We rent training aircraft to drone flying schools, where learners fly them round cone courses and land them badly. We need an electric six-rotor pilot-training drone that stands up to this.

1. Volume: 600 a year.
2. Payload: 10 kg, hung underneath. Our payload plates have four M5 holes on 220 by 270 mm and reach up to 350 mm below them.
3. Battery: our own packs, 44.4 V, 30 Ah and 8.2 kg. They are 250 mm long, 162 mm deep and 153 mm high, with a handle on one long side and leads at one end for a QS12-class plug. Staff must change a pack without tools.
4. Endurance: 24 minutes of hover on one charge without payload, drawing about 2,200 W.
5. Lift: full thrust at least 1.8 times the weight with payload.
6. Mass: no more than 27 kg with battery, for two people to carry.
7. Size in flight: within 2.7 m across the turning blades and 950 mm high.
8. Size for the van: folded onto a floor area of 1,300 by 1,150 mm, still no higher than 950 mm. Folding is by hand, without tools or loose pieces.
9. Strength: two neighbouring arms, each loaded upward with 225 N at the rotor, show no lasting bend.
10. Landings: without payload it touches down at 2 m/s on grass or tarmac, and nothing bends.
11. Repair: a broken blade is changed on the field with one hand key. Arms and landing gear are changed in our workshop with ordinary tools.
12. Orientation: red lamps on one half and green on the other, so that the learner can read the heading.
13. Safety: the radio stops the rotors, and anyone can cut the battery off by hand.
14. Weather: -10 to 40 °C, light rain, wet grass and dust.

---

**What the brief loads**

My mass budget is 22 kg with the pack. Adding up the pieces gives about 24.3 kg, still to be weighed, so I size for 24.3 kg empty and 34.3 kg with payload. Three cases govern: hover at 34.3 kg (56 N a rotor), 225 N up at a rotor, and a 2 m/s landing at 24.3 kg (½ × 24.3 × 2² = 49 J).

**1. Rotors large enough for 24 minutes**

Hover power falls as disc area grows. I take 762 mm propellers on axes 820 mm from the centre. Neighbouring axes are then also 820 mm apart, which leaves 58 mm between discs and a span of 2 × (820 + 381) = 2,402 mm.

Ideal hover power at 24.3 kg is 6 × 39.7^1.5 / √(2 × 1.225 × 0.456) = 1.42 kW. At an assumed 0.65 overall efficiency that is 2.2 kW. Over 0.4 h it uses 880 of the pack's 1,332 Wh.

**2. Direct drive**

With payload each rotor needs about 550 W at the shaft at 2,760 rpm, or 1.9 N m. An 81 mm outrunner rated at 2.0 N m, 5.5 N m peak, should give this without a gearbox, but with only 5% in hand on an estimated torque. Its winding temperature in loaded hover at 40 °C is to be measured; if it runs too hot, a larger motor must replace it. At 4,000 rpm I estimate 118 N a rotor, for about 4 N m.

Two 6001 bearings carry the shaft. Lift passes through a screw and washer under the lower bearing into a land in the motor post, so no press fit holds the rotor down.

**3. Folding into the van**

- Arms that fold upward would stand 645 + 445 + 58 = 1,148 mm high, over the 950 mm limit.
- Arms that pull off are loose pieces.
- Arms that fold sideways in a ring keep the height. Hinged 375 mm out and swung 112°, they bring the rotor axes to 508 mm from the centre. With the 58.5 mm guard radius the floor area is 1,133 by 1,019 mm.

Rotor axes are then only 508 mm apart, so rigid 762 mm propellers would cross each other or stand out past the floor limit. Each blade therefore pivots on a 10 mm post, 38 mm from the rotor axis. A clip on the next arm's hinge holds each folded tube.

**4. A fold that carries 100 N m**

The 225 N load acts 445 mm outboard of the fold: 100 N m. A side latch would leave it all on the pivot's lugs, 49.5 mm apart, at 2 kN each, and any play would show at the rotor.

Instead, the two hinge halves form a round, threaded spigot about the arm tube, and a hand-turned sleeve screws over both. Its cone wedges them onto the tube and has 6 mm of travel left for wear. An O-ring drags on the tube against unscrewing. Undone, the sleeve slides along the tube and stays captive.

**5. Arms in two materials**

- Outboard: carbon tube, 40 × 37 mm. Stress is 100 N m / 1,683 mm³ = 59 MPa. At 110 g it saves about 80 g over the same tube in aluminium.
- Inboard: a faceted 6061-T6 extrusion, 46 mm high with a 1.5 mm wall. It takes cross bolts and does not turn in its sockets. At the outer hub bolt, holes deducted, stress is 225 N × 692 mm / 1,700 mm³ = 92 MPa.

**6. A hub that holds six arm roots**

The hub is moulded in PA6-GF30. Its six troughs are open on top, and a cap closes each one. An aluminium tie ring bridges all the caps and shares the arms' bending with the hub floor. Aluminium tubes round the M5 bolts take their preload, 0.3 mm shorter than the stack, so that the plastic is nipped and not crushed. The arm's height (±0.2 mm) and the tubes' length (±0.05 mm) can use up 0.25 mm of that, so the mouldings' tolerances have still to be added up and the tubes' length set to suit.

**7. Pack low, payload below it**

A pack on top of the hub would raise the mass centre by 8.2 × 245 / 24.3 = 83 mm, which is wrong for clumsy landings. It lies on a tray between the legs instead. It slides in against two rubber-capped stops and is held by two straps.

The payload posts end 416 mm above the ground, which leaves 66 mm under the tallest payload.

**8. Landing gear without a joint at the corner**

Separate legs and skids would need a fitting where the ground hits hardest. I bend two legs and their skid from one 20 × 2 mm tube. Braces clamp on the legs without drilling them.

**9. Wiring through moving arms**

- One 10 mm braid in each arm holds a power pair and a throttle lead. A coil in the outer tube gives slack for the fold.
- Speed controllers sit in the pods, on the finned lower half.
- Six motors at 60 A draw 360 A at worst. The main plug is rated 250 A, 400 A peak. It faces down under the hub and is the battery isolator.
- With only the pack's 450 A fuse, a short could burn an arm's lead. Each branch therefore has its own 80 A fuse on the distribution board, which the 60 A peak loads to 75%. The current that it must break in a short is still to be measured on the pack.

**Making**

- Injection moulded: hub, caps, canopy, inner hinges, sleeves, clips, guards, lenses, blades, leg sockets, tees. All have draft; the sleeve's cone and thread are turned afterwards.
- Die-cast A380: pod halves and outer hinges. At 3,600 a year a die suits their thin walls. Motor seats are machined.
- Turned or milled: motor posts, shafts, spacers, pivot bushes, bells, blade carriers and covers, mast fittings.
- Cut from 6061 section or tube: inner arms, braces, mast, and the hoops, which are also bent.
- Laser-cut 5052: tie ring, deck, and the tray, which is also bent.
- Moulded EPDM: root collars and feet. Loom grips, gasket, damping pad and blade washers are cut from sheet.
- Etched from FR4: distribution board and lamp boards.
- Bought: stators, magnet rings, bearings, controllers, receivers, carbon tube, plugs, fuses, fasteners.

**Assembly**

1. Press the shaft into the bell and the magnet ring onto its spigot, and balance them with putty. Build the motor and screw it to the upper pod half.
2. Bond and rivet the outer hinge to the carbon tube. Bond and bolt the inner hinge to the inner arm, and join them at the pivot.
3. Add sleeve, clip, pod halves, guard and root collar, and on one arm the satellite mast.
4. Slide the arms into the hub and lay on the caps.
5. Screw on the hoops, built with their braces. Add tie ring and arm bolts, then the tray.
6. Fit distribution board, deck, electronics and canopy.
7. Fit the blades, in pairs matched by moment, then the pack.

For service, two M4 screws free the blades. An arm needs the pack out, canopy and deck off, its plugs parted and its two hub bolts out with their tubes.

**Check against the brief**

| Need | Verdict |
|---|---|
| 600 a year | Processes chosen for it; not costed |
| Payload | Fit met: 220 × 270 mm, 416 mm of height, for a plate up to 318 mm wide between the braces. Carrying 10 kg is to be tested, since the braces grip the legs by friction |
| Pack change without tools | Met: one plug, two straps. The pack fits, with 258 mm between the tray's lips and 167 mm of height under the bolt ends |
| 24 min at 2,200 W | To be tested; efficiency is assumed |
| Thrust 1.8 × weight | To be tested; 6 × 118 / 336 = 2.1 estimated |
| 27 kg | To be tested; 24.3 kg estimated |
| Flight size | Met: 2,402 mm across, 832 mm high |
| Folded size | Met: 1,133 × 1,019 mm, 832 mm high |
| Folding by hand | Met in the layout: nothing comes loose. The hand force that frees a tight sleeve is to be tested |
| 225 N on two arms | To be tested: the inner arm's 92 MPa is well under the 240 MPa yield of 6061-T6, but the carbon tube's strength must come from its supplier, and nylon hinge and hub are unproven |
| 2 m/s landing | Missed: about 25 J estimated against 49 J where the skids slide, and about 27 J where they grip, since the hoops then bend first at their corners. Taller, softer feet must take the rest, within the 118 mm of height to spare; their height and rubber have to be worked out, and drops on grass and tarmac must show it |
| Blade change | Met with a 3 mm key; the two screws need fresh thread locker |
| Workshop repair | Met; bolted joints |
| Lamps | Colours met: three red, three green, with the line between the halves along the skids; halves begun one arm earlier would turn it 60° from them. Brightness in daylight is to be tested |
| Cut-off | Radio cut to be tested. The plug parts by hand, but it lies inside the ring of rotors and is safe to reach only when they stand still. The flight controller must therefore be set to land and stop them by itself when the radio link is lost; that setting is still to be made, and tested too |
| Weather | To be tested; canopy gasketed, speed controllers potted, motors open to drain |

**Weak spots, accepted unless a change is named**

- No sensor tells the pilot that a sleeve is loose, so it belongs on the pre-flight list. As a loose arm can give way in flight, a switch at each fold must keep the motors from starting until its sleeve is home; this adds wires to each braid. That need is missed so far: how the switch tells a tight sleeve, whose place shifts by up to 6 mm as the cone wears, has to be worked out. Neither this switch nor the taller feet in the table are in the model below yet, and both hold up its release.
- The arms fold only as a ring, each making room for the next.
- A broken blade means changing a matched pair.
- The electronics deck should ring at 130 to 155 Hz, and blades pass at 133 Hz at full speed, so it can resonate. This stays open: the deck must be made stiffer, to ring well above that, and the controller's damping then needs a flight test.

design.py (build123d, millimetres) builds the pieces and their assembly, and ends with product, the parts list, where each made piece names the folder of its shop programs. Its other words: bodies: what moves as one, the first standing still; joins: how the copies of a body hold; joints: a tree, each at 0 in the pose drawn; stops: copies that meet at the end of a range; followers: pushed along until they touch; cables: drawn only; order: each copy with the way it comes from, and how far; show: about six seconds of the product at work; limbs: a latch, tab or flap that bends as part of its piece; carries: the load of its use; yearly: how many are made in a year; spec: the ratings, loads, sizes and flows of such a product; drives: what moves each axis; tools: tool points with their payload; balances: it walks, flies, swims or balances; tolerances: datums, sizes and fits that matter, by piece. Part 1 of 4:

FILE: design.py
"""Six-rotor pilot-training drone: moulded hub and canopy, six side-folding arms, folding blades, two braced skid hoops."""
import functools
import math

from build123d import *


# ---------------------------------------------------------------- layout
ARM_Z = 645                                    # the arms' axis above the ground
ROTOR_RADIUS = 820                             # centre to rotor axis
AZIMUTHS = [30, 90, 150, 210, 270, 330]        # even rotors turn anticlockwise, odd ones clockwise
BLADE_AZIMUTHS = [38, 148, 44, 50, 128, 38]
MAST_ON = 4                                    # the arm that carries the mast
LEGS_ON = [0, 2, 3, 5]                         # the arms over the four legs
FOLD_X, FOLD_Y = 375, 28                       # fold pivot: along the arm, beside it
FOLD_RANGE, FOLD_ASIDE = 112, 70               # home in the clip; enough to let the next arm in
DRAFT = 1.0                                    # mouldings
CORE_DRAFT = 0.55                              # side cores and ribs
M3_CLEAR, M4_CLEAR, M5_CLEAR = 3.4, 4.5, 5.5
FLANGE_NUT = (7, 10, 4, 5.7)                   # DIN 6926 M4: flats, flange, thread's length, height
DRILL_CONE = 31                                # the slope of a 118 degree point

# ---------------------------------------------------------------- hub
HUB_FLAT = 168                                 # centre to the faces that the arms enter
HUB_DIAGONAL_FLAT = (-42, 34)                  # ends of that face on a diagonal arm
HUB_LATERAL_FLAT = 33                          # half of it on a lateral arm
HUB_NOTCH = (62, 133)
HUB_TOP, HUB_BOTTOM, HUB_CHAMFER = 28, -36, 9
HUB_WALL, HUB_RIB = 3, 2
HUB_FLOOR = HUB_BOTTOM + HUB_WALL
WELL = 75                                      # centre to the flats of the wiring well
WELL_NOTCH = (26, -8)                          # width and floor of the cable notches
WELL_NOTCHES = (0, 300)                        # toward the main socket and the status lamp
BEAM_HALF = 22                                 # half width of the box round each socket
BEAM_RIBS = [79.5, 92, 110, 128, 146, 163.4]   # cross ribs over and under each socket
HUB_SLOTS = 6                                  # in the chamfer under each arm
CAP_SKIRT = 13.5                               # the arm cap's lower edge
ARM_BOLTS = (92, 128)
LIMITER, LIMITER_NIP = (8, 5.3), 0.3           # the tube round each arm bolt takes its preload, and nips cap, arm and hub by so much
LIMITER_HOLE, LIMITER_BOSS = 8.2, 14
ARM_WASHER = (15, 5.3, 1.2)                    # DIN 9021 M5
TIE_RING, TIE_T = (126, 71), 2                 # centre to its outer and inner flats
CANOPY_SCREW_RADIUS = 156
DECK_SCREW_RADIUS, DECK_Z = 110, 36
BOARD_SCREW_RADIUS, BOARD_Z = 54, -25
BOARD_SCREW_AZIMUTHS = (60, 120, 240, 300)
INLET_X, INLET_SIZE, INLET_SCREW = 141, (22, 50), 31   # QS12 panel socket in the floor
INLET_TOP, INLET_MOUTH, INLET_POLE, MAIN_PLUG = 16, -2.5, 12, 34   # from the hub's underside; each pole from the middle; the plug's grip
INLET_FLANGE = 2.5                             # it lies on the floor, inside
DRAINS = [(25, 0), (-100, 0), (100, 0), (50, 87), (-50, 87), (-50, -87), (50, -87)]
STATUS_AT, STATUS_SIZE = 24, (20, 20, 7)       # status lamp: from the hub's corner, and its case

# ---------------------------------------------------------------- canopy
CANOPY_WALL = 2.4
GASKET_FREE, GASKET_GAP, GASKET_WIDTH = 3, 2, 6   # foam, squeezed by a third
CANOPY_Z = HUB_TOP + GASKET_GAP
DOME_SPAN = 170                                # each panel is a dome: height at the middle, and at this radius
WING_DOME, SHOULDER_DOME, HAUNCH_DOME = (29, 7.2), (36, 9), (38.5, 10.5)
SPINE_DOME, SCOOP_DOME = (45, 13.2), (40, 9.7)
CREASE_SLOPE = 55
SPINE_HALF = (83, 53)                          # its foot at the middle and at the ends
SHOULDER_FOOT = [(185, 100), (120, 117), (27, 134), (-26, 132), (-47, 117), (-124, 90), (-185, 58)]
HAUNCH_FOOT = [(200, 150), (28, 150), (-54, 0)]
SCOOP_FOOT = [(190, 33), (156, 35), (127, 0)]
CANOPY_SEAT, CANOPY_BOSS = 8.4, 6                # screw seat and the underside of its boss, above the rim

# ---------------------------------------------------------------- arms
ARM_SECTION = [(19, -11), (19, 11), (8, 23), (-8, 23), (-19, 11), (-19, -11), (-8, -23), (8, -23)]
ARM_WALL, ARM_CORNER, ARM_PLAY = 1.5, 4, 0.1
ARM_TOLERANCE = 0.2                            # on the extrusion's height, either way
ARM_START, ARM_END = 78, FOLD_X - 4
COLLAR_D, COLLAR_LENGTH, COLLAR_GROOVES, COLLAR_GRIP = 58, 14, 36, 0.4
TUBE_D, TUBE_BORE = 40, 37
SOCKET_START, SOCKET_WALL = -70, 3.6           # from here on x runs from the fold pivot
HINGE_BOLTS = (-52, -22)
HINGE_SIDE_BOLTS, HINGE_RIDGE = (-58, -32), 0.15
HINGE_SIDE_BOSS, HINGE_BEAD = (7.5, 1.2), (3, 0.8)   # across and high: round the side bolts, and round the socket's mouth
SOCKET_RIBS, SOCKET_RIB, RIB_PLAY = (4.6, 6), 1.6, 0.03   # parallel ribs centre the arm in its drafted socket: their y and z, width and play
HINGE_PLUG_D = 14
HINGE_FACE, HINGE_BORE = 0.5, 34               # where the inner half ends, and its cable way
HINGE_COLLAR = (-11, -24)                      # its back face and its side face
LUG_GAP, LUG_TOP, LUG_RADIUS, LUG_BACK, LUG_FLOOR = 20.5, 29, 8.5, -26, 23
KNUCKLE_RADIUS, KNUCKLE_HALF = 7, 20.2
PIVOT_BORE, PIVOT_CORE = 8.15, 7.2             # lugs and knuckle: drilled, and as cored
BUSH_D, BUSH_BORE, BUSH_FLANGE = 8, 5.1, (12, 1.5)
SHELL_RADIUS, SHELL_NOSE, SHELL_END, SHELL_SPLIT = 23.5, 36, 57, 0.2
NOSE_RADIUS = 22
SHELL_ROOT, SHELL_LIP, TUBE_START = 1, 3.5, 5
HINGE_RIVETS, RIVET_D, RIVET_HOLE = (32, 46), 3.2, 3.3   # countersunk blind rivets clock the tube and keep peel off its bond
RIVET_HEAD, RIVET_TOP, RIVET_TAIL = 6, 22.3, (4.6, 3)    # the head lies under the sleeve's cone
EDGE_BUSH = (32, 16)                           # its bore, and where it ends in the tube
THREAD_PITCH, THREAD_DEPTH, THREAD_CREST, THREAD_FLANK = 6, 1.6, 1.8, 15
THREAD_START, THREAD_TURNS, THREAD_PLAY = 12.5, 3, 0.2
SLEEVE_TAKE_UP = 6                             # travel left when it is tight: 0.9 on the cone's diameter
SLEEVE_START, SLEEVE_LENGTH, SLEEVE_GRIP = KNUCKLE_RADIUS + SLEEVE_TAKE_UP, 57, 30
SLEEVE_RADIUS, SLEEVE_NECK, SLEEVE_LIP, SLEEVE_RIBS = 28, 26.2, 20.15, 30
SLEEVE_RELIEF, SLEEVE_LEAD_IN = (23, 27), 1.8
SLEEVE_NOTCHES = 36
SLEEVE_RING, SLEEVE_GROOVE = 2, (53.5, 2.5, 1.72)   # an O-ring drags on the tube with 0.8 N m: its cord; its groove's middle, width and depth
SLEEVE_TURNS = 8                               # off its thread and clear of the cradle
CLIP_AT, CLIP_BOSS_HALF = (-4, -35), 8.2
CLIP_WALL, CLIP_WIDTH, CLIP_MOUTH = 2.6, 18, 60   # it lets go at 24 N damp and 39 N dry; an arm carried on its side pulls with 18
CLIP_LEAD = (45, 8)                            # the lead-in's angle and length
CLIP_RAILS, JAW_ROOT, JAW_BEND = 122, 119, 8   # round from the mouth: where the rails join and each jaw springs from; how far the tube bends it
CLIP_RUNGS = [7, 19, 33]
LOOM_D, LOOM_AT_ROOT, LOOM_AT_FOLD = 10, (10, 8), (8, 7)   # the braided sleeve round an arm's leads, and its y and z
GRIP_T, GRIP_SQUEEZE, GRIP_SLIT = 6, 0.4, 3    # the rubber that anchors the loom at the fold
COIL = (70, 12.5, 125, 2)                      # the loom's slack in the outer arm: start, radius, pitch and turns

# ---------------------------------------------------------------- pod: x from the rotor axis, z from the arm's axis
POD_RADIUS, POD_WALL, POD_DRAFT = 45, 2.6, 2.5
POD_TOP, POD_CEILING, POD_BOTTOM = 16, 12.5, -23
POD_FLOOR = POD_BOTTOM + POD_WALL
BARREL_START, TUBE_END, BARREL_RADIUS = -99, -49, 23
CLAMP_SCREWS = [(x, y) for x in (-90, -60) for y in (-26.2, 26.2)]
CLAMP_GAP, CLAMP_BOSS, CLAMP_EAR = 0.5, 8.5, 6
CLAMP_HEEL = 22                                # the halves touch only outboard of this
POD_PIN, POD_PIN_X = (4, 8), -75               # a dowel in each half stands in a hole of the tube
PIN_PRESS, PIN_PLAY = 0.02, 0.1                # in the casting, and in the tube
RIM_SCREW_RADIUS, RIM_SCREW_ANGLE, RIM_BOSS = 47, 50, 10
POD_BOSS_D, CABLE_WAY, GATE_LAND = 9, 14, (14, 2.5)
PHASE_HOLE, PHASE_SLOT = (33.8, 0), (23, 10)   # the motor's plug passes it
GROMMET = (1, 1.2)                             # its flanges' overlap and thickness
POWER_LEAD, PHASE_PITCH, MAIN_LEAD = 4.4, 5.5, 10.5   # 12 AWG, three side by side, and 4 AWG
SIGNAL_LEAD, MAIN_BEND = 2.2, 34
PHASE_LOOP = (-13, 19)                         # middle and radius of the phase leads' service loop
PHASE_PLUG, PHASE_SOCKET = (16, 21, 8.5), 12   # MR60
SUPPLY_PLUG = (10, 15.6, 8.2)                  # XT60I, whose middle pin carries the throttle
LAMP_PLUG = (5, 3.5)
POD_DRAIN, POD_DRAIN_D = (0, 33), 3
FIN_HEIGHT, FIN_WIDTH, FIN_PITCH = 4, 2.2, 6.5
ESC_SIZE, ESC_X = (54, 46, 14), 4
LAMP_PLAN = [(-27, -19), (-27, 19), (-39, 19), (-56, 9), (-56, -9), (-39, -19)]
LAMP_SCREWS = [(-33, -14), (-33, 14)]
LAMP_WINDOW, LAMP_WINDOW_D = (-34, 0), 9
LAMP_PADS = [(-34, 1.9), (-34, -1.9)]          # minus, plus
LAMP_BOARD_T, LENS_FLANGE, LENS_HEIGHT, LENS_WALL = 1.0, 2, 8, 1.6
LENS_DOME = (-41.5, 25, 17)                    # its middle, length and width
GUARD_SPAN, GUARD_POSTS = 130, 6
GUARD_BASE, GUARD_FOOT_RADII = 2.5, (41, 52.8)
GUARD_RAIL = (55.8, 58.5, 30, 36)              # inner and outer radius, underside, top

# ---------------------------------------------------------------- motor
BEARING = (12, 28, 8)                          # 6001
BEARING_SPLIT = 17.5                           # between its inner ring and its seal
BEARING_Z = (14, 34)
PILOT_D, PILOT_PLAY = 32, 0.06                 # the post's spigot in the pod
BEARING_SHOULDER, INNER_SHOULDER = 24.5, 16
SPACER_PLAY, BEARING_PRESS = 0.2, 0.02         # on the diameter; the seats are N7
SPACER_COLLAR = (24, 2)                        # it centres the spacer in the post until the shaft comes
POST_D, POST_FLANGE_D, POST_TOP = 36, 54, 43.5
MOTOR_PCD = 45
STATOR_D, STATOR_Z, STATOR_HEIGHT, STATOR_TEETH = 81, 23, 20, 36
AIR_GAP, MAGNETS = 0.5, 42
BELL_D, RING_BORE, RING_Z = 88.6, 85.6, (20, 45)
RING_PRESS = 0.1                               # the bell's spigot (js7) in the magnet ring (JS7), on the diameter
BELL_TOP, BELL_WEB, BELL_PAD, BELL_SPIGOT, BELL_RIM = 51, 48, 44.3, 43.3, 41
BELL_PAD_RADIUS = 20
PUTTY_GROOVE = (36, 6, 1)                      # for balancing putty, to G2.5 (1.5 g mm): radius, width and depth
VENTS, VENT_WIDTH = 12, 14
SHAFT_HEAD, SHAFT_END, SHAFT_PRESS = (16, 3), 14.3, 0.03
SHAFT_THREAD = 12                              # depth of its M5
SHAFT_RELIEF = 1.3                             # where the grinding wheel runs out
SHAFT_WASHER = (15, 5.3, 2)                    # DIN 7349 M5

# ---------------------------------------------------------------- propeller
PROPELLER_D = 762
BLADE_PIVOT, BLADE_POST_D, BLADE_PLAY = 38, 10, 0.2
BLADE_RANGE = (-99.5, 120.5)                   # of an anticlockwise blade, from the bell to a spacer
ROOT_D, ROOT_T, BLADE_WASHER_T = 22, 9, 0.5
ROOT_PLAY = 0.15                               # over the upper washer, with the cover flat on its spacers
DRAG_RING, DRAG_SEAT = 2.5, (16.6, 1.85)       # an O-ring, squeezed by a fifth, presses each root with 170 N: its cord and its seat
CARRIER_T, CARRIER_DISC, CARRIER_BLEND = 4, 41, 6
CARRIER_SCREW = 11                             # four M4 on a square of 22
COVER_SCREW, SPACER_D = 22, 8
COVER_T, COVER_POCKET = 6, 3.6
COVER_END, COVER_WAIST, COVER_LOBE = 21, 17, 28   # widths, and where each end's lobe begins
COVER_RECESS = (14, 2.5, 0.8)                  # the oval groove on each lobe: across, wide and deep
BLADE_HALF_STACK = ROOT_T / 2 + BLADE_WASHER_T
BLADE_Z = BELL_TOP + CARRIER_T + BLADE_HALF_STACK
COVER_Z = BLADE_Z + BLADE_HALF_STACK + ROOT_PLAY
BLADE_SPAN = PROPELLER_D / 2 - BLADE_PIVOT
BLADE_EDGE = 0.8
NECK_FLUTES, NECK_FLUTE = (4.2, -2.8), (7.5, 38, 1.8, 0.5)   # they core the thick neck from below: their y; start, end, width and roof
BLADE_CHORD = [0, 0.04, 0.14, 0.3, 0.5, 0.7, 0.87, 1]   # where a section's points lie along its chord
# along the blade, leading edge, trailing edge, pitch angle, thickness
BLADE_ROWS = [(5.5, 9.3, -9.3, 0, 8.6), (16, 10.8, -11.5, 1, 8.4), (28, 12.2, -17.5, 8, 7.4), (45, 14, -27, 18, 6),
              (70, 15, -33, 21, 4.9), (105, 15, -31, 18, 4.4), (150, 14, -27, 14.5, 4), (205, 13, -22, 12, 3.4),
              (260, 11.5, -17, 10, 2.8), (305, 9.5, -13.5, 9, 2.2), (328, 5.5, -11.5, 8.5, 1.8),
              (BLADE_SPAN, -2, -10, 8.5, 1.4)]

# ---------------------------------------------------------------- landing gear and battery
LEG_D, LEG_WALL, LEG_TOP_RADIUS = 20, 2, 152
SKID_CORNER, SKID_BEND = (426, 360), 50        # where the axes of leg and skid meet, and the bend's radius
FOOT_X, FOOT_D, FOOT_LENGTH, FOOT_PLAY = 270, 28, 56, 0.1
SOCKET_D, SOCKET_LENGTH, SOCKET_FLANGE, SOCKET_BOLT = 26, 52, 4.5, 36
SOCKET_BORE, SOCKET_SHOULDER = 20.25, -13
SOCKET_PLAN = [(-70, -12), (-24, -38), (-7, -38), (21, -9), (21, 16), (-7, 38), (-24, 38), (-70, 12)]
SOCKET_SCREWS = [(-15, -31), (-15, 31)]
BRACE_D, BRACE_WALL, BRACE_Z, BRACE_SHORT = 16, 2, 418, 15
TEE_WALL, TEE_LENGTH, TEE_REACH, TEE_GAP = 3, 34, 42, 0.4
TEE_BOLTS, TEE_SEAT, TEE_BOSS = (-15, 28), 12, 8   # beside the leg, through the brace; height and width of their seats
TRAY_T, TRAY_LIP, TRAY_OVERHANG, TRAY_SCREW = 2, 22, 10, 68
TRAY_Z = BRACE_Z + BRACE_D / 2
STANDOFF = (7.1, 5, 12)                        # self-clinching M5: body, thread and length
PAYLOAD_PATTERN, PACK_STOP_X = (220, 270), 110   # four M5 under the tray, by its lips and braces; the pack's two stops
BUMPER, BUMPER_GRIP = (14, 13), 0.3            # the rubber cap on each stop
HANDLE = (150, 34, 16, 10)                     # on the pack's far side: length, reach, height and bar
BATTERY_SIZE = (250, 160, 152)
STRAP_X, STRAP_WIDTH, STRAP_T = 45, 25, 1.5
PACK_LEADS, PACK_LOOP = (24, 112), 42          # where the leads leave the pack's end, and the middle of their loop above the tray

# ---------------------------------------------------------------- electronics
BOARD_D, BOARD_T = 124, 2.0
BRANCH_RADIUS, BRANCH_PITCH = 40, 7.2          # XT60
BRANCH_SOCKET, BRANCH_PLUG, PLUG_GRIP = (8.2, 15.6, 8), 16, 0.02
BRANCH_FUSE, FUSE_OUT = (7, 12, 5), 13         # its case, and how far it lies outside its socket's middle
BRANCH_HOLE, MAIN_HOLE = 4.5, 8.4              # plated, for XT60 pins and the M8 terminals
MAIN_PADS = [(-14, -12), (-14, 12)]            # minus, plus
TERMINAL = (16, 14)
MAIN_LUG, MAIN_LUG_TURN = (2.5, 10, 14, 32), 11   # its palm's thickness, its barrel, and where that starts and ends
MODULE_X, MODULE_PITCH, MODULE_HOLE, MODULE_SOCKET, MODULE_PLUG = -54, 5, 1.8, (5.2, 10.2, 5), 11   # XT30
DECK_SIZE, DECK_T = (210, 128), 3
DECK_HOLE, DECK_HOLE_Y, DECK_GROMMET = 22, 45, 18
SIGNAL_PLUG, PLUG_IN, PLUG_OUT, PORT_PITCH, PORT_HEIGHT = (8, 4), 4, 3, 11, 10   # JST GH
PAD_T, CONTROLLER_SIZE = 3, (72, 52, 17)
RECEIVER_SIZE, MODULE_SIZE, SIDE_UNIT_X = (34, 50, 13), (34, 52, 14), 82
MAST_RADIUS, MAST_D, MAST_BORE, MAST_TOP = 208, 10, 8, 815
MAST_FOOT, MAST_BOLT, MAST_BOSS, MAST_SADDLE = (48, 30, 5), 17, (18, 22), 7
MAST_HEAD, PUCK = (40, 3, 18, 14), (60, 14)    # disc, its thickness, neck, its length; receiver case
MAST_BLEND, MAST_HEAD_SCREW = 2.5, -8          # under the disc: the neck's chamfer, and its set screw
DOG_SCREW, DOG_HOLE = (4, 2.5, 1), 2.6         # ISO 4028 M4: its thread's length, its dog across and long; the mast's holes
PUCK_SCREW_RADIUS, PUCK_SCREW_AZIMUTHS = 15.5, (0, 210)   # uneven, so that the compass fits one way only
PUCK_THREAD, PUCK_PLUG = 7, (6, 5)


# ================================================================ helpers
def lean(height, angle):
    return height * math.tan(math.radians(angle))


def polar(radius, angle, side=0.0):
    """The point at radius along an azimuth, and side to the left of it."""
    c, s = math.cos(math.radians(angle)), math.sin(math.radians(angle))
    return (radius * c - side * s, radius * s + side * c)


def both_sides(half):
    """An outline from its half at +y, which runs from +x to -x."""
    return half + [(x, -y) for x, y in reversed(half) if y]


def box_plan(x0, x1, y0, y1):
    return [(x0, y0), (x1, y0), (x1, y1), (x0, y1)]


def inset(points, by):
    """An anticlockwise outline with every side moved inward."""
    moved = []
    for before, at, after in zip(points[-1:] + points[:-1], points, points[1:] + points[:1]):
        a, b = ((Vector(q) - Vector(p)).normalized() for p, q in ((before, at), (at, after)))
        shift = Vector(-a.Y - b.Y, a.X + b.X) * (by / (1 + a.dot(b)))
        moved.append((at[0] + shift.X, at[1] + shift.Y))
    return moved


def outline(points, corner=0.0, by=0.0):
    """A sketch through points with rounded corners, moved inward by by."""
    with BuildSketch() as sketch:
        Polygon(*inset(points, by), align=None)
        if corner:
            for before, at, after, now in zip(points[-1:] + points[:-1], points, points[1:] + points[:1], inset(points, by)):
                turn = (Vector(at) - Vector(before)).normalized().cross((Vector(after) - Vector(at)).normalized()).Z
                if abs(turn) > 0.1:
                    fillet(sketch.vertices().sort_by_distance((*now, 0))[0], max(corner - math.copysign(1, turn) * by, 0.5))
    return sketch.sketch


def stack(points, levels, plane=Plane.XY, corner=0.0):
    """A solid through one outline at several (height, inset) levels: walls with draft and chamfers."""
    with BuildPart() as solid:
        for height, by in levels:
            with BuildSketch(plane.offset(height)):
                add(outline(points, corner, by))
        loft(ruled=True)
    return solid.part


def turned(profile, axis=Axis.Z, arc=360):
    """A solid of revolution: (radius, z) points about Z, or (x, radius) points about X."""
    with BuildPart() as solid:
        with BuildSketch(Plane.XZ):
            Polygon(*profile, align=None)
        revolve(axis=axis, revolution_arc=arc)
    return solid.part


def boss(d, root, tip, angle=DRAFT):
    """A round boss or cored hole along Z, d across at its tip and wider at its root."""
    return turned([(0, root), (d / 2 + lean(abs(tip - root), angle), root), (d / 2, tip), (0, tip)])


def rod(d, z0, z1):
    return turned([(0, z0), (d / 2, z0), (d / 2, z1), (0, z1)])


def ring(outside, bore, z0, z1):
    return turned([(bore / 2, z0), (outside / 2, z0), (outside / 2, z1), (bore / 2, z1)])


def case(size, corner, edge=1.0):
    """The rounded case of a bought unit, standing on z = 0."""
    with BuildPart() as unit:
        with BuildSketch():
            RectangleRounded(size[0], size[1], corner)
        extrude(amount=size[2])
        chamfer(unit.edges().group_by(Axis.Z)[-1], edge)
    return unit.part


def keyed(size, by=0.0):
    """The outline of a plug, with two bevelled corners."""
    x, y, key = size[0] / 2, size[1] / 2, 0.3 * min(size[:2])
    return outline([(-x, key - y), (key - x, -y), (x - key, -y), (x, key - y), (x, y), (-x, y)], by=by)


# ================================================================ places worked out from the sizes
HUB_QUARTER = [*(polar(HUB_FLAT, AZIMUTHS[0], side) for side in HUB_DIAGONAL_FLAT), HUB_NOTCH, (HUB_LATERAL_FLAT, HUB_FLAT)]
HUB_PLAN = both_sides(HUB_QUARTER + [(-x, y) for x, y in reversed(HUB_QUARTER)])
ARM_TOP = ARM_SECTION[2][1]
ARM_SIDE = ARM_SECTION[0][0]
CANOPY_SCREWS = [polar(CANOPY_SCREW_RADIUS, a) for a in AZIMUTHS]
DECK_SCREWS = [polar(DECK_SCREW_RADIUS, AZIMUTHS[k]) for k in LEGS_ON]
BOARD_SCREWS = [polar(BOARD_SCREW_RADIUS, a) for a in BOARD_SCREW_AZIMUTHS]
INLET_SCREWS = [(INLET_X, -INLET_SCREW), (INLET_X, INLET_SCREW)]
RIM_SCREWS = [polar(RIM_SCREW_RADIUS, a) for a in (-RIM_SCREW_ANGLE, RIM_SCREW_ANGLE)]
MOTOR_SCREWS = [polar(MOTOR_PCD / 2, a) for a in (45, 135, 225, 315)]
CARRIER_SCREWS = [(x, y) for x in (-CARRIER_SCREW, CARRIER_SCREW) for y in (-CARRIER_SCREW, CARRIER_SCREW)]
TUBE_LENGTH = ROTOR_RADIUS + TUBE_END - FOLD_X - TUBE_START
HINGE_SEAT = LUG_TOP                           # the bolts' seats on the socket
HINGE_SIDE_SEAT = ARM_SIDE + SOCKET_WALL + HINGE_RIDGE + HINGE_SIDE_BOSS[1]
POD_PIN_TOP = TUBE_BORE / 2 + POD_PIN[1]
ESC_TOP, ESC_FACE = POD_FLOOR + ESC_SIZE[2], ESC_X - ESC_SIZE[0] / 2
PUCK_SCREWS = [polar(PUCK_SCREW_RADIUS, a) for a in PUCK_SCREW_AZIMUTHS]


def port(at, out):
    """The mouth of a socket in an upright face: its z points out."""
    return Plane(at, x_dir=(-out[1], out[0], 0), z_dir=(*out, 0)).location


PHASE_PORT = port((PHASE_LOOP[0] + PHASE_PLUG[0], PHASE_LOOP[1], ESC_TOP + PHASE_PLUG[2] / 2 + 0.3), (-1, 0))
SUPPLY_PORT = port((ESC_FACE, 0, ESC_TOP - SUPPLY_PLUG[2] / 2 - 0.2), (-1, 0))
LAMP_PORT = port((ESC_FACE, 0, POD_FLOOR + 3), (-1, 0))
# The flight controller's sockets: six throttles, satellite receiver, status lamp, radio, power.
PORTS = [port((x * PORT_PITCH, y * CONTROLLER_SIZE[1] / 2, PORT_HEIGHT), (0, y)) for x, y in ((1, 1), (0, 1), (-1, 1), (-2, -1), (0, -1), (2, -1), (-1, -1), (1, -1))]
PORTS += [port((x * CONTROLLER_SIZE[0] / 2, 0, PORT_HEIGHT), (x, 0)) for x in (1, -1)]

# The status lamp's wall, between a diagonal arm and the notch on the near side.
_corner, _notch = (Vector(x, -y) for x, y in HUB_QUARTER[1:3])
_along = (_corner - _notch).normalized()
_out = Vector(_along.Y, -_along.X)
STATUS_PLANE = Plane(_corner - _along * STATUS_AT - _out * lean(HUB_TOP, DRAFT), x_dir=_along, z_dir=_out - Vector(0, 0, lean(1, DRAFT)))

# The clip's jaw lies on the axis of the neighbour's folded tube.
CLIP_AZIMUTH = FOLD_RANGE - 60 - 90
_folded = Vector(polar(FOLD_X, -60, FOLD_Y)) + Vector(polar(FOLD_Y, CLIP_AZIMUTH))
CLIP_REACH = (_folded - Vector(FOLD_X + CLIP_AT[0], CLIP_AT[1])).dot(Vector(polar(1, CLIP_AZIMUTH)))

# The leg under the first arm; the others are its mirror images.
LEG_TOP = Vector(*polar(LEG_TOP_RADIUS, AZIMUTHS[0]), ARM_Z + HUB_BOTTOM)
LEG_FOOT = Vector(*SKID_CORNER, FOOT_D / 2)
LEG_UP = (LEG_TOP - LEG_FOOT).normalized()
LEG_REACH = (LEG_TOP - LEG_FOOT).length
LEG_TILT = math.degrees(math.acos(LEG_UP.Z))
LEG_AZIMUTH = math.degrees(math.atan2(-LEG_UP.Y, -LEG_UP.X))
LEG_SEAT = SOCKET_FLANGE / LEG_UP.Z            # the flange's thickness along the leg
LEG_TIP = SOCKET_SHOULDER + lean((SOCKET_BORE - LEG_D) / 2, DRILL_CONE)
TEE_AT = LEG_FOOT + LEG_UP * ((BRACE_Z - LEG_FOOT.Z) / LEG_UP.Z)
TEE_ANGLE = math.degrees(math.acos(-LEG_UP.X))   # between a leg and its brace or skid
TEE_ROLL = math.degrees(math.atan2(-LEG_UP.Y, LEG_UP.Z))
_across = Vector(0, LEG_UP.Z, -LEG_UP.Y).rotate(Axis.Z, -LEG_AZIMUTH).rotate(Axis.Y, LEG_TILT)
LEG_TURN = math.degrees(math.atan2(_across.Y, _across.X)) % 360 - 90   # about the leg, so that its bolt lies square to the hoop
BRACE_HALF = TEE_AT.X - BRACE_SHORT
FLANGE_PLANE = Plane(Rot(0, LEG_TILT, 0) * Rot(0, 0, AZIMUTHS[0] - LEG_AZIMUTH))   # the hub's underside, in the socket
TRAY_HALF = (BATTERY_SIZE[0] / 2 + 3 * TRAY_T, round(TEE_AT.Y) + TRAY_OVERHANG)
TRAY_SCREWS, TRAY_STUDS = ([(x, y) for x in (-TRAY_SCREW, TRAY_SCREW)] for y in (-TEE_AT.Y, TEE_AT.Y))   # the pack slides out over the flush studs
PAYLOAD_POSTS = [(x * PAYLOAD_PATTERN[0] / 2, y * PAYLOAD_PATTERN[1] / 2) for x in (-1, 1) for y in (-1, 1)]
PACK_STOPS = [(x, -(BATTERY_SIZE[1] + 2 + BUMPER[0]) / 2) for x in (-PACK_STOP_X, PACK_STOP_X)]


# ================================================================ hub and canopy
def hub_body(wall=0.0):
    """The hub's outside, or the room inside a wall."""
    knee, slant = HUB_BOTTOM + HUB_CHAMFER + wall * 0.4, lean(HUB_TOP - HUB_BOTTOM - HUB_CHAMFER, DRAFT)
    return stack(HUB_PLAN, [(HUB_TOP, wall), (knee, wall + slant), (HUB_BOTTOM + wall, wall * 0.4 + slant + HUB_CHAMFER)])


def hexagon(flat):
    return [polar(flat / math.cos(math.radians(30)), a) for a in range(0, 360, 60)]


def arm_socket(end, mouth):
    """The drafted room for an inner arm along X, from its shoulder to the mouth."""
    return stack(ARM_SECTION, [(end, -ARM_PLAY), (mouth, -ARM_PLAY - lean(abs(mouth - end), CORE_DRAFT))], Plane.YZ, ARM_CORNER)


def arm_trough():
    """The bed of an inner arm, open to the top, and its cable notch into the well."""
    top = HUB_TOP + 6
    slant = ARM_PLAY + lean(top + ARM_SECTION[1][1], CORE_DRAFT)
    section = [ARM_SECTION[0], (ARM_SIDE + slant, top), (-ARM_SIDE - slant, top), *ARM_SECTION[5:]]
    shoulder = Plane((ARM_START, 0, -ARM_TOP), z_dir=(1, 0, lean(1, CORE_DRAFT)))
    with BuildPart() as trough:
        extrude(Plane.YZ.offset(WELL) * outline(section, ARM_CORNER), amount=HUB_FLAT - WELL, dir=(1, 0, 0))
        split(bisect_by=shoulder)
        extrude(Plane.YZ.offset(WELL - 3) * outline(section, ARM_CORNER + 3, 3), amount=ARM_START - WELL + 4, dir=(1, 0, 0))
    return trough.part


def hub_mouths(end=HUB_FLAT + 2):
    """The six openings in the hub's wall. Each is drawn along X or Y, the ways that a side core can go."""
    start, middle, spare = HUB_FLAT - HUB_WALL - 1.2, HUB_FLAT - 2, 1.3
    mouths = []
    for azimuth in AZIMUTHS:
        skew = 90 * round(azimuth / 90) - azimuth
        section = [(y + math.copysign(spare if skew else 0, y), z) for y, z in ARM_SECTION]
        with BuildPart() as mouth:
            loft([Plane.YZ.offset(x) * Pos(lean(x - middle, skew), 0) * outline(section, ARM_CORNER, -ARM_PLAY - lean(x - start, DRAFT)) for x in (start, end)], ruled=True)
        mouths.append(mouth.part.rotate(Axis.Z, azimuth))
    return mouths


def rib_pockets(face, half, slots=2):
    """The pockets between the ribs over or under one arm: two abreast, and slots in the outermost row."""
    with BuildPart() as pockets:
        for x0, x1 in zip(BEAM_RIBS, BEAM_RIBS[1:]):
            count = slots if x1 == BEAM_RIBS[-1] else 2
            pitch = (2 * half + HUB_RIB) / count
            for y0, y1 in ((i * pitch - half, (i + 1) * pitch - half - HUB_RIB) for i in range(count)):
                add(stack(box_plan(x0 + HUB_RIB / 2, x1 - HUB_RIB / 2, y0, y1), [(face, -0.15), (math.copysign(8, face), lean(abs(face) - 8, CORE_DRAFT) - 0.15)]))
        extrude(Plane.YZ.offset(WELL) * outline(ARM_SECTION, by=-HUB_WALL), amount=HUB_FLAT - WELL, dir=(1, 0, 0), mode=Mode.SUBTRACT)
        with Locations(*[(x, 0) for x in ARM_BOLTS]):
            add(boss(LIMITER_BOSS, 0, face), mode=Mode.SUBTRACT)
    return pockets.part


def hub_floor_holes():
    with BuildPart() as holes:
        with BuildSketch(Plane.XY.offset(HUB_BOTTOM)):
            with Locations((INLET_X, 0)):
                RectangleRounded(INLET_SIZE[0] + 0.6, INLET_SIZE[1] + 0.6, 3)
            with Locations(*INLET_SCREWS):
                Circle(M3_CLEAR / 2)
            with Locations(*DRAINS):
                Circle(3)
        extrude(amount=HUB_WALL)
        with Locations(*[polar(x, a) for a in AZIMUTHS for x in ARM_BOLTS]):
            add(boss(LIMITER_HOLE, HUB_BOTTOM, -ARM_TOP, CORE_DRAFT))
    return holes.part


@functools.cache
def hub_moulding():
    rise = lean(HUB_TOP - HUB_BOTTOM, CORE_DRAFT)
    beam = stack(box_plan(WELL - 10, HUB_FLAT + 10, -BEAM_HALF, BEAM_HALF), [(HUB_TOP, 0), (HUB_BOTTOM, -rise)])
    well_wall = stack(hexagon(WELL + HUB_WALL - 0.5), [(HUB_TOP, 0), (HUB_BOTTOM, -rise)])
    well = stack(hexagon(WELL), [(HUB_TOP, 0), (HUB_FLOOR, rise)])
    notch = stack(box_plan(WELL - 5, WELL + 20, -WELL_NOTCH[0] / 2, WELL_NOTCH[0] / 2), [(HUB_TOP, -2), (WELL_NOTCH[1], 0)])
    wing_screws = [polar(LEG_TOP_RADIUS + x, AZIMUTHS[k], y) for k in LEGS_ON for x, y in SOCKET_SCREWS]
    room, pockets, trough = hub_body(HUB_WALL), rib_pockets(HUB_BOTTOM, BEAM_HALF - HUB_WALL, HUB_SLOTS), arm_trough()
    with BuildPart() as bays:
        add(room)
        add(well_wall, mode=Mode.SUBTRACT)
        with PolarLocations(0, 6, AZIMUTHS[0]):
            add(beam, mode=Mode.SUBTRACT)
    with BuildPart() as troughs:
        with PolarLocations(0, 6, AZIMUTHS[0]):
            add(trough)
        add(room, mode=Mode.INTERSECT)
    with BuildPart() as hub:
        add(hub_body())
        add([bays.part, well], mode=Mode.SUBTRACT)
        with Locations(*[Rot(0, 0, a) for a in WELL_NOTCHES]):
            add(notch, mode=Mode.SUBTRACT)
        with PolarLocations(0, 6, AZIMUTHS[0]):
            add(pockets, mode=Mode.SUBTRACT)
        # screw bosses: distribution board, leg sockets
        with Locations(*BOARD_SCREWS):
            add(boss(7, HUB_FLOOR, BOARD_Z))
        with Locations(*wing_screws):
            add(boss(9.5, HUB_FLOOR, HUB_BOTTOM + 15))
        with Locations(*BOARD_SCREWS):
            add(boss(2.2, BOARD_Z, BOARD_Z - 8.5, CORE_DRAFT), mode=Mode.SUBTRACT)
        with Locations(*wing_screws):
            add(boss(3.2, HUB_BOTTOM, HUB_BOTTOM + 12.5, CORE_DRAFT), mode=Mode.SUBTRACT)
        add(troughs.part, mode=Mode.SUBTRACT)
        add(hub_mouths(), mode=Mode.SUBTRACT)
        add(hub_floor_holes(), mode=Mode.SUBTRACT)
    return hub.part


def make_hub():
    with BuildPart() as hub:
        add(hub_moulding())
        with Locations(STATUS_PLANE):
            Cylinder(3, 4 * HUB_WALL, mode=Mode.SUBTRACT)   # the status lamp's lead
    return hub.part


def make_arm_cap():   # the sockets' roofs are pieces of their own, since side cores run only along X and Y
    slant = lean(HUB_TOP - CAP_SKIRT, DRAFT)
    with BuildPart() as cap:
        add(stack(box_plan(BEAM_RIBS[0] - HUB_RIB / 2, BEAM_RIBS[-1] + HUB_RIB / 2, -ARM_SIDE, ARM_SIDE), [(HUB_TOP, 0), (CAP_SKIRT, slant)], corner=1.5))
        add(rib_pockets(HUB_TOP, ARM_SIDE - HUB_RIB - 0.4), mode=Mode.SUBTRACT)
        with Locations((CANOPY_SCREW_RADIUS, 0)):
            add(boss(8.5, ARM_TOP + 2, CANOPY_Z + CANOPY_BOSS))
            add(rod(4, CANOPY_Z + CANOPY_BOSS - 6.5, CANOPY_Z + CANOPY_BOSS), mode=Mode.SUBTRACT)
            add(boss(3, CANOPY_Z + CANOPY_BOSS - 6.5, CANOPY_Z + CANOPY_BOSS - 9, 3), mode=Mode.SUBTRACT)   # room for the insert's melt
        with Locations((DECK_SCREW_RADIUS, 0)):
            add(boss(7, ARM_TOP + 2, DECK_Z))
            add(boss(2.2, DECK_Z, DECK_Z - 9, CORE_DRAFT), mode=Mode.SUBTRACT)
        with Locations(*[(x, 0) for x in ARM_BOLTS]):
            add(boss(LIMITER_HOLE, ARM_TOP - 1, HUB_TOP), mode=Mode.SUBTRACT)
        extrude(Plane.YZ.offset(WELL) * outline(ARM_SECTION, ARM_CORNER), amount=HUB_FLAT - WELL, dir=(1, 0, 0), mode=Mode.SUBTRACT)
    return cap.part


def tie_plan():
    with BuildSketch() as plan:
        RegularPolygon(TIE_RING[0], 6, major_radius=False, rotation=AZIMUTHS[0])
        RegularPolygon(TIE_RING[1], 6, major_radius=False, rotation=AZIMUTHS[0], mode=Mode.SUBTRACT)
        fillet(plan.vertices(), 12)
        with Locations(*[polar(x, a) for a in AZIMUTHS for x in ARM_BOLTS]):
            Circle(M5_CLEAR / 2, mode=Mode.SUBTRACT)
        with PolarLocations(DECK_SCREW_RADIUS, 6, AZIMUTHS[0]):
            Circle(4.5, mode=Mode.SUBTRACT)
    return plan.sketch


def make_tie_ring():   # the hub's upper plate: it closes the ring over the caps and takes the arms' bending with the floor
    with BuildPart() as tie:
        extrude(tie_plan(), amount=TIE_T)
    return tie.part


def dome(heights, wall):
    """The ball that a panel of the canopy lies on."""
    sag = heights[0] - heights[1]
    radius = (DOME_SPAN ** 2 + sag ** 2) / (2 * sag)
    with BuildPart() as ball:
        with Locations(Location((0, 0, heights[0] - radius), (0, 90, 0))):
            Sphere(radius - wall)
    return ball.part


def canopy_body(wall=0.0):
    """The canopy as a solid, or the room inside a wall: wings, shoulders, haunches and spine, with a scoop at one end."""
    top, run = SPINE_DOME[0] + 2, 1 / math.tan(math.radians(CREASE_SLOPE))
    by = wall / math.sin(math.radians(CREASE_SLOPE))
    creased = [(0, by), (top, by + top * run)]
    rim = stack(HUB_PLAN, [(0, wall), (top, wall + lean(top, 4))], corner=5)
    shoulder = stack(both_sides(SHOULDER_FOOT), creased)
    bow = SPINE_HALF[0] - SPINE_HALF[1]
    flank = (DOME_SPAN ** 2 + bow ** 2) / (2 * bow)
    flank_cone = turned([(0, 0), (flank - by, 0), (flank - by - top * run, top), (0, top)])
    with BuildPart() as spine:
        add(dome(SPINE_DOME, wall))
        for side in (-1, 1):
            with Locations((0, side * (flank - SPINE_HALF[0]))):
                add(flank_cone, mode=Mode.INTERSECT)
        add(rim, mode=Mode.INTERSECT)
    with BuildPart() as haunches:
        add(stack(both_sides(HAUNCH_FOOT), [(0, by), (top, by + top * run)]))
        for limit in (shoulder, rim, dome(HAUNCH_DOME, wall)):
            add(limit, mode=Mode.INTERSECT)
    with BuildPart() as shoulders:
        add(shoulder)
        for limit in (rim, dome(SHOULDER_DOME, wall)):
            add(limit, mode=Mode.INTERSECT)
    with BuildPart() as scoop:
        add(stack(both_sides(SCOOP_FOOT), [(0, -by), (top, -by - top * run * 0.8)]))
        add(dome(SCOOP_DOME, wall), mode=Mode.SUBTRACT)
    with BuildPart() as body:
        add(rim)
        add(dome(WING_DOME, wall), mode=Mode.INTERSECT)
        for panel in (shoulders, haunches, spine):
            add(panel.part)
        add(scoop.part, mode=Mode.SUBTRACT)
    return body.part


@functools.cache
def make_canopy():
    outside = canopy_body()
    with BuildPart() as bosses:
        with Locations(*CANOPY_SCREWS):
            add(boss(11.5, CANOPY_SEAT + 12, CANOPY_BOSS))
        add(canopy_body(CANOPY_WALL / 2), mode=Mode.INTERSECT)
    with BuildPart() as canopy:
        add(outside)
        add(canopy_body(CANOPY_WALL), mode=Mode.SUBTRACT)
        add(bosses.part)
        with Locations(*CANOPY_SCREWS):
            add(boss(7.5, CANOPY_SEAT + 12, CANOPY_SEAT, 3), mode=Mode.SUBTRACT)
            add(rod(M3_CLEAR, CANOPY_BOSS - 1, CANOPY_SEAT), mode=Mode.SUBTRACT)
    return canopy.part


def gasket_plan():
    with BuildSketch() as plan:
        add(outline(HUB_PLAN, 8, 0.3))
        add(outline(HUB_PLAN, 8, GASKET_WIDTH), mode=Mode.SUBTRACT)
    return plan.sketch


def make_canopy_gasket():
    with BuildPart() as gasket:
        extrude(gasket_plan(), amount=GASKET_FREE)
    return gasket.part


def deck_plan():
    with BuildSketch() as plan:
        RectangleRounded(*DECK_SIZE, 9)
        with Locations(*DECK_SCREWS):
            Circle(M3_CLEAR / 2, mode=Mode.SUBTRACT)
        with Locations((0, -DECK_HOLE_Y), (0, DECK_HOLE_Y)):
            Circle(DECK_HOLE / 2, mode=Mode.SUBTRACT)
    return plan.sketch


def make_deck():   # loaded, it rings at 130 to 155 Hz, twice the rotors' top speed
    with BuildPart() as deck:
        extrude(deck_plan(), amount=DECK_T)
    return deck.part


def pad_plan():
    with BuildSketch() as plan:
        RectangleRounded(CONTROLLER_SIZE[0] - 4, CONTROLLER_SIZE[1] - 4, 5)
        RectangleRounded(CONTROLLER_SIZE[0] - 32, CONTROLLER_SIZE[1] - 32, 5, mode=Mode.SUBTRACT)
    return plan.sketch


def make_damping_pad():
    with BuildPart() as pad:
        extrude(pad_plan(), amount=PAD_T)
    return pad.part


def make_distribution_board():
    with BuildPart() as board:
        with BuildSketch():
            Circle(BOARD_D / 2)
            with Locations(*BOARD_SCREWS):
                Circle(1.6, mode=Mode.SUBTRACT)
            with Locations(*[polar(BRANCH_RADIUS, a, side * BRANCH_PITCH / 2) for a in AZIMUTHS for side in (-1, 1)]):
                Circle(BRANCH_HOLE / 2, mode=Mode.SUBTRACT)
            with Locations(*MAIN_PADS):
                Circle(MAIN_HOLE / 2, mode=Mode.SUBTRACT)
            with Locations((MODULE_X, -MODULE_PITCH / 2), (MODULE_X, MODULE_PITCH / 2)):
                Circle(MODULE_HOLE / 2, mode=Mode.SUBTRACT)
        extrude(amount=BOARD_T)
    return board.part


# ================================================================ inner arm and fold
def arm_tube(mast):
    with BuildPart() as arm:
        with BuildSketch(Plane.YZ.offset(ARM_START)):
            add(outline(ARM_SECTION, ARM_CORNER))
            add(outline(ARM_SECTION, ARM_CORNER, ARM_WALL), mode=Mode.SUBTRACT)
        extrude(amount=ARM_END - ARM_START)
        with Locations(*[(x, 0) for x in ARM_BOLTS]):
            Cylinder((LIMITER[0] + ARM_PLAY) / 2, 3 * ARM_TOP, mode=Mode.SUBTRACT)
        with Locations(*[(FOLD_X + x, 0) for x in HINGE_BOLTS]):
            Cylinder(4.1 / 2, 3 * ARM_TOP, mode=Mode.SUBTRACT)
        with Locations(*[(FOLD_X + x, 0) for x in HINGE_SIDE_BOLTS]):
            Cylinder(3.1 / 2, 3 * ARM_SIDE, rotation=(90, 0, 0), mode=Mode.SUBTRACT)
        if mast:
            with Locations((MAST_RADIUS - MAST_BOLT, 0), (MAST_RADIUS + MAST_BOLT, 0)):
                Cylinder(4.1 / 2, 3 * ARM_TOP, mode=Mode.SUBTRACT)
            with Locations((MAST_RADIUS, 0, ARM_TOP)):
                Cylinder(MAST_BORE / 2, 4 * ARM_WALL, mode=Mode.SUBTRACT)
    return arm.part


def make_inner_arm():
    return arm_tube(mast=False)


def make_mast_arm():
    return arm_tube(mast=True)


def make_root_collar():
    radius = COLLAR_D / 2
    groove = stack(box_plan(radius - 1.2, radius + 2, -0.9, 0.9), [(2.5, 0), (COLLAR_LENGTH, -0.2)])
    with BuildPart() as collar:
        add(turned([(0, 0), (radius, 0), (radius - 0.3, COLLAR_LENGTH - 1.5), (radius - 1.8, COLLAR_LENGTH), (0, COLLAR_LENGTH)]))
        with PolarLocations(0, COLLAR_GROOVES):
            add(groove, mode=Mode.SUBTRACT)
        add(stack(ARM_SECTION, [(0, COLLAR_GRIP), (COLLAR_LENGTH, COLLAR_GRIP + 0.15)], corner=ARM_CORNER), mode=Mode.SUBTRACT)
    return collar.part


def grip_plan():
    with BuildSketch() as plan:
        add(outline(ARM_SECTION, ARM_CORNER, ARM_WALL - GRIP_SQUEEZE))
        with Locations(LOOM_AT_FOLD):
            Circle(LOOM_D / 2 - GRIP_SQUEEZE, mode=Mode.SUBTRACT)
            Rectangle(ARM_SIDE, GRIP_SLIT, align=(Align.MIN, Align.CENTER), mode=Mode.SUBTRACT)
    return plan.sketch


def make_loom_grip():   # it plugs the inner arm's end, behind the hinge's shoulder
    with BuildPart() as grip:
        extrude(grip_plan(), amount=GRIP_T)
    return grip.part


def thread_turn(play, start, turns):
    """A length of the lock thread's ridge about Z, from start turns past its beginning; with play it is the sleeve's groove."""
    root, crest = SHELL_RADIUS - 0.4, SHELL_RADIUS + THREAD_DEPTH + play
    tip = THREAD_CREST / 2 + play * 0.75
    base = tip + lean(crest - root, THREAD_FLANK)
    with BuildPart() as ridge:
        with BuildLine():
            Helix(THREAD_PITCH, THREAD_PITCH * turns, SHELL_RADIUS)
        with BuildSketch(Plane.XZ):
            Polygon((root, -base), (crest, -tip), (crest, tip), (root, base), align=None)
        sweep(is_frenet=True)
    return ridge.part.moved(Location((0, 0, THREAD_START + start * THREAD_PITCH), (0, 0, 360 * start)))


ALONG_ARM = Plane((0, 0, 0), x_dir=(0, 0, -1), z_dir=(1, 0, 0))   # its z runs out along the arm, its y is the arm's


def half_shell(side, root):
    """Half of the threaded spigot that the sleeve draws together: side 1 by the pivot, -1 opposite."""
    bore = TUBE_D / 2 + 0.05
    with BuildPart() as shell:
        add(turned([(bore, root), (SHELL_RADIUS, root), (SHELL_RADIUS, SHELL_NOSE), (NOSE_RADIUS, SHELL_END - 1), (NOSE_RADIUS - 1, SHELL_END - 0.2), (bore, SHELL_END)]))
        split(bisect_by=Plane((0, 0.5 * SHELL_SPLIT * side, 0), z_dir=(0, side, 0)))
        for turn in range(THREAD_TURNS):
            add(thread_turn(0, turn + (side < 0) / 2, 0.5))
        split(bisect_by=Plane((0, side * SHELL_SPLIT, 0), z_dir=(0, side, 0)))
    return shell.part.moved(ALONG_ARM.location)


def hinge_socket(*levels):
    """The outside of the inner half's socket through (x, proud) levels, with a slight ridge along each side for draft."""
    grown, ridge = inset(ARM_SECTION, -SOCKET_WALL), ARM_SIDE + SOCKET_WALL + HINGE_RIDGE
    return stack([grown[0], (ridge, 0), *grown[1:5], (-ridge, 0), *grown[5:]], [(x, -proud) for x, proud in levels], Plane.YZ, ARM_CORNER + SOCKET_WALL)


def lug_gap():
    """The room between the lugs."""
    gap = [(0, -LUG_GAP + lean(FOLD_Y, CORE_DRAFT)), (60, -LUG_GAP - lean(60 - FOLD_Y, CORE_DRAFT))]
    with BuildPart() as room:
        with BuildSketch(Plane.YZ.offset(LUG_BACK - 2)):
            Polygon(*gap, *[(y, -z) for y, z in reversed(gap)], align=None)
        extrude(amount=LUG_RADIUS + 0.5 - LUG_BACK + 2)
    return room.part


def hinge_core():
    """What the axial core forms: the arm's socket, less its eight ribs, and the cable way."""
    mouth, end = SOCKET_START - 1, ARM_END - FOLD_X
    with BuildPart() as ribs:
        with BuildSketch(Plane.YZ.offset(SOCKET_START)):
            with GridLocations(2 * SOCKET_RIBS[0], 2 * ARM_TOP, 2, 2):
                Rectangle(SOCKET_RIB, 3)
            with GridLocations(2 * ARM_SIDE, 2 * SOCKET_RIBS[1], 2, 2):
                Rectangle(3, SOCKET_RIB)
        extrude(amount=end - SOCKET_START)
        add(stack(ARM_SECTION, [(SOCKET_START, -1), (SOCKET_START + 3, -RIB_PLAY), (end, -RIB_PLAY)], Plane.YZ), mode=Mode.SUBTRACT)
    with BuildPart() as core:
        add(arm_socket(end, mouth))
        add(ribs.part, mode=Mode.SUBTRACT)
        add(turned([(end, 0), (end, HINGE_BORE / 2), (HINGE_FACE, HINGE_BORE / 2 - 0.1), (HINGE_FACE, 0)], Axis.X))
    return core.part

@functools.cache
def inner_hinge_moulding():
    back, side = HINGE_COLLAR
    slant, edge = lean(LUG_TOP, CORE_DRAFT), FOLD_Y + LUG_RADIUS
    levels = [(-LUG_TOP, slant), (0, 0), (LUG_TOP, slant)]
    bead, proud = SOCKET_START + HINGE_BEAD[0], HINGE_BEAD[1]
    socket = hinge_socket((SOCKET_START, proud), (bead, proud), (bead + proud, 0), (back + 7, 0))
    with BuildPart() as side_bosses:
        with Locations(*[Location((x, 0, 0), (90, 0, 0)) for x in HINGE_SIDE_BOLTS]):
            for way in (-1, 1):
                add(boss(HINGE_SIDE_BOSS[0], way * (ARM_SIDE + 2), way * (HINGE_SIDE_SEAT + 0.5), 15))
        add(hinge_socket((SOCKET_START, HINGE_SIDE_BOSS[1]), (back, HINGE_SIDE_BOSS[1])), mode=Mode.INTERSECT)
    fan = [[(-22.5, 33.8), (-22.5, 27), (-7.4, 28.8), (-4.6, 33.8)], [(-22.5, 24.8), (-22.5, 19.5), (-19, 16.5), (-6.8, 24.6), (-7.6, 26.6)],
           [(-17.2, 15), (-10, 9), (-3, 9), (-3, 20), (-6.5, 22.4)]]
    deep = [box_plan(back + 2.8, HINGE_FACE - 2.8, side + 2, 6.8), box_plan(back + 2.8, -3.2, 9.3, 17.8)]
    with BuildPart() as pockets:
        for cell in fan + deep:
            floor = LUG_FLOOR if cell in fan else 9
            for way in (-1, 1):
                add(stack(cell, [(way * LUG_TOP, 0), (way * floor, lean(LUG_TOP - floor, DRAFT))]))
        add(stack(ARM_SECTION, [(back, -SOCKET_WALL + 0.8), (HINGE_FACE, -SOCKET_WALL + 0.8)], Plane.YZ), mode=Mode.SUBTRACT)
    with BuildPart() as lugs:
        add(stack([(back, 6), (HINGE_FACE - 0.5, 6), (HINGE_FACE - 0.5, edge), (LUG_BACK, edge), (LUG_BACK, 18)], levels, corner=2))
        with Locations((0, FOLD_Y)):
            for way in (-1, 1):
                add(boss(2 * LUG_RADIUS, 0, way * LUG_TOP, CORE_DRAFT))
        add(lug_gap(), mode=Mode.SUBTRACT)
    with BuildPart() as hinge:
        add([socket, side_bosses.part])
        add(stack([(back, side), (HINGE_FACE, side), (HINGE_FACE, 0), (HINGE_FACE - 0.4, FOLD_Y - KNUCKLE_RADIUS - 0.4), (back, FOLD_Y - KNUCKLE_RADIUS - 0.4)], levels))
        with Locations((0, FOLD_Y)):
            Box(2 * KNUCKLE_RADIUS + 1, 2 * KNUCKLE_RADIUS + 0.6, 2 * LUG_GAP, mode=Mode.SUBTRACT)
        add(lugs.part)
        add(half_shell(-1, HINGE_FACE - 1))
        add(pockets.part, mode=Mode.SUBTRACT)
        # the clip's boss, the bolts' seats and the round blanking boss
        add(stack(box_plan(CLIP_AT[0] - 2, CLIP_AT[0] + 2, CLIP_AT[1], side + 1), [(-CLIP_BOSS_HALF, 0.15), (0, 0), (CLIP_BOSS_HALF, 0.15)]))
        for way in (-1, 1):
            with Locations(CLIP_AT):
                add(boss(9.6, 0, way * CLIP_BOSS_HALF))
            with Locations(*[(x, 0) for x in HINGE_BOLTS]):
                add(boss(9.5, way * (ARM_TOP + 1), way * HINGE_SEAT))
            with Locations((sum(HINGE_BOLTS) / 2, 0)):
                add(boss(HINGE_PLUG_D, way * (ARM_TOP + 1), way * (ARM_TOP + SOCKET_WALL + 1)))
        add(hinge_core(), mode=Mode.SUBTRACT)
        with Locations(*[(x, 0) for x in HINGE_BOLTS]):
            Cylinder(M4_CLEAR / 2, 3 * LUG_TOP, mode=Mode.SUBTRACT)
        with Locations(CLIP_AT):
            Cylinder(M3_CLEAR / 2, 3 * CLIP_BOSS_HALF, mode=Mode.SUBTRACT)
        with Locations((0, FOLD_Y)):
            for way in (-1, 1):
                add(boss(PIVOT_CORE, way * LUG_TOP, way * (LUG_GAP - 1)), mode=Mode.SUBTRACT)
    return hinge.part


def make_inner_hinge():
    with BuildPart() as hinge:
        add(inner_hinge_moulding())
        with Locations(*[(x, 0) for x in HINGE_SIDE_BOLTS]):
            Cylinder(M3_CLEAR / 2, 4 * ARM_SIDE, rotation=(90, 0, 0), mode=Mode.SUBTRACT)
        with Locations((0, FOLD_Y)):
            Cylinder(PIVOT_BORE / 2, 3 * LUG_TOP, mode=Mode.SUBTRACT)
    return hinge.part


@functools.cache
def outer_hinge_casting():
    slant = lean(KNUCKLE_HALF, DRAFT)
    with BuildPart() as knuckle:
        add(stack(box_plan(SHELL_ROOT + 0.3, KNUCKLE_RADIUS - 0.5, 6, FOLD_Y), [(-KNUCKLE_HALF, slant), (0, 0), (KNUCKLE_HALF, slant)]))
        with Locations((0, FOLD_Y)):
            for way in (-1, 1):
                add(boss(2 * (KNUCKLE_RADIUS - slant), 0, way * KNUCKLE_HALF))
        add(turned([(0, 0), (0, TUBE_D / 2 + 1), (10, TUBE_D / 2 + 1), (10, 0)], Axis.X), mode=Mode.SUBTRACT)
    with BuildPart() as lip:   # the shoulder that the edge bush and the tube stand on
        add(turned([(SHELL_ROOT, TUBE_BORE / 2), (SHELL_ROOT + 0.3, SHELL_RADIUS), (SHELL_LIP, SHELL_RADIUS), (SHELL_LIP, TUBE_BORE / 2)], Axis.X))
        split(bisect_by=Plane((0, SHELL_SPLIT, 0), z_dir=(0, 1, 0)))
    with BuildPart() as hinge:
        add(half_shell(1, SHELL_LIP))
        add(lip.part)
        add(knuckle.part)
        with Locations((0, FOLD_Y)):
            for way in (-1, 1):
                add(boss(PIVOT_CORE - 1, way * KNUCKLE_HALF, 0, 2), mode=Mode.SUBTRACT)
    return hinge.part


RIVETS = [Location((x, 0, 0), (-90, 0, 0)) for x in HINGE_RIVETS]   # their z runs out through the shell's crown
RIVET_SINK = RIVET_HEAD + 2 * (SHELL_RADIUS - RIVET_TOP)


def make_outer_hinge():
    with BuildPart() as hinge:
        add(outer_hinge_casting())
        with Locations((0, FOLD_Y)):
            Cylinder(PIVOT_BORE / 2, 3 * KNUCKLE_HALF, mode=Mode.SUBTRACT)
        with Locations(*[place * Pos(0, 0, SHELL_RADIUS) for place in RIVETS]):
            CounterSinkHole(RIVET_HOLE / 2, RIVET_SINK / 2, 6, 90)
    return hinge.part


def make_pivot_bush():
    """Two of them meet inside the knuckle, so that the bolt can be tight and the fold free."""
    r, bore, (flange, t) = BUSH_D / 2, BUSH_BORE / 2, BUSH_FLANGE
    with BuildPart() as bush:
        add(turned([(bore, t), (flange / 2 - 0.3, t), (flange / 2, t - 0.3), (flange / 2, 0), (r, 0), (r, 0.5 - LUG_TOP), (r - 0.5, -LUG_TOP), (bore, -LUG_TOP)]))
    return bush.part


def nose_radius(z):
    """The cone that wedges the two shells on the tube, z from the sleeve's mouth."""
    return SHELL_RADIUS + (NOSE_RADIUS - SHELL_RADIUS) * (z + SLEEVE_START - SHELL_NOSE) / (SHELL_END - 1 - SHELL_NOSE)


SLEEVE_STEP = SHELL_END - SLEEVE_START + SLEEVE_TAKE_UP
SLEEVE_BORE = SHELL_RADIUS + THREAD_PLAY


@functools.cache
def sleeve_moulding(stock=0.0):
    """The sleeve before its thread and grooves are cut, with stock on the cone."""
    outside = [(SLEEVE_RADIUS, 0), (SLEEVE_RADIUS - lean(SLEEVE_GRIP, DRAFT), SLEEVE_GRIP), (SLEEVE_NECK, SLEEVE_GRIP + 4),
               (SLEEVE_NECK - 1.2, SLEEVE_LENGTH - 1), (SLEEVE_NECK - 2.2, SLEEVE_LENGTH)]
    inside = [(SLEEVE_LIP + 0.5, SLEEVE_LENGTH), (SLEEVE_LIP + 0.1, SLEEVE_LENGTH - 0.6), (SLEEVE_LIP, SLEEVE_STEP), (nose_radius(SLEEVE_STEP) - stock, SLEEVE_STEP),
              (nose_radius(SLEEVE_RELIEF[1]) - stock, SLEEVE_RELIEF[1]), (SLEEVE_BORE - 0.07, SLEEVE_RELIEF[0]), (SLEEVE_BORE + 0.16, 0)]
    rib = stack(box_plan(SLEEVE_RADIUS - 1.5, SLEEVE_RADIUS + 1.3, -1.6, 1.6), [(0, 0), (SLEEVE_GRIP - 3, lean(SLEEVE_GRIP - 3, DRAFT)), (SLEEVE_GRIP - 1, 1.2)])
    notch = stack(box_plan(SLEEVE_NECK - 1.6, SLEEVE_NECK + 1, -0.9, 0.9), [(SLEEVE_LENGTH - 5, 0), (SLEEVE_LENGTH, -0.15)])
    with BuildPart() as sleeve:
        add(turned(outside + inside))
        with PolarLocations(0, SLEEVE_RIBS):
            add(rib)
        with PolarLocations(0, SLEEVE_NOTCHES):
            add(notch, mode=Mode.SUBTRACT)
    return sleeve.part
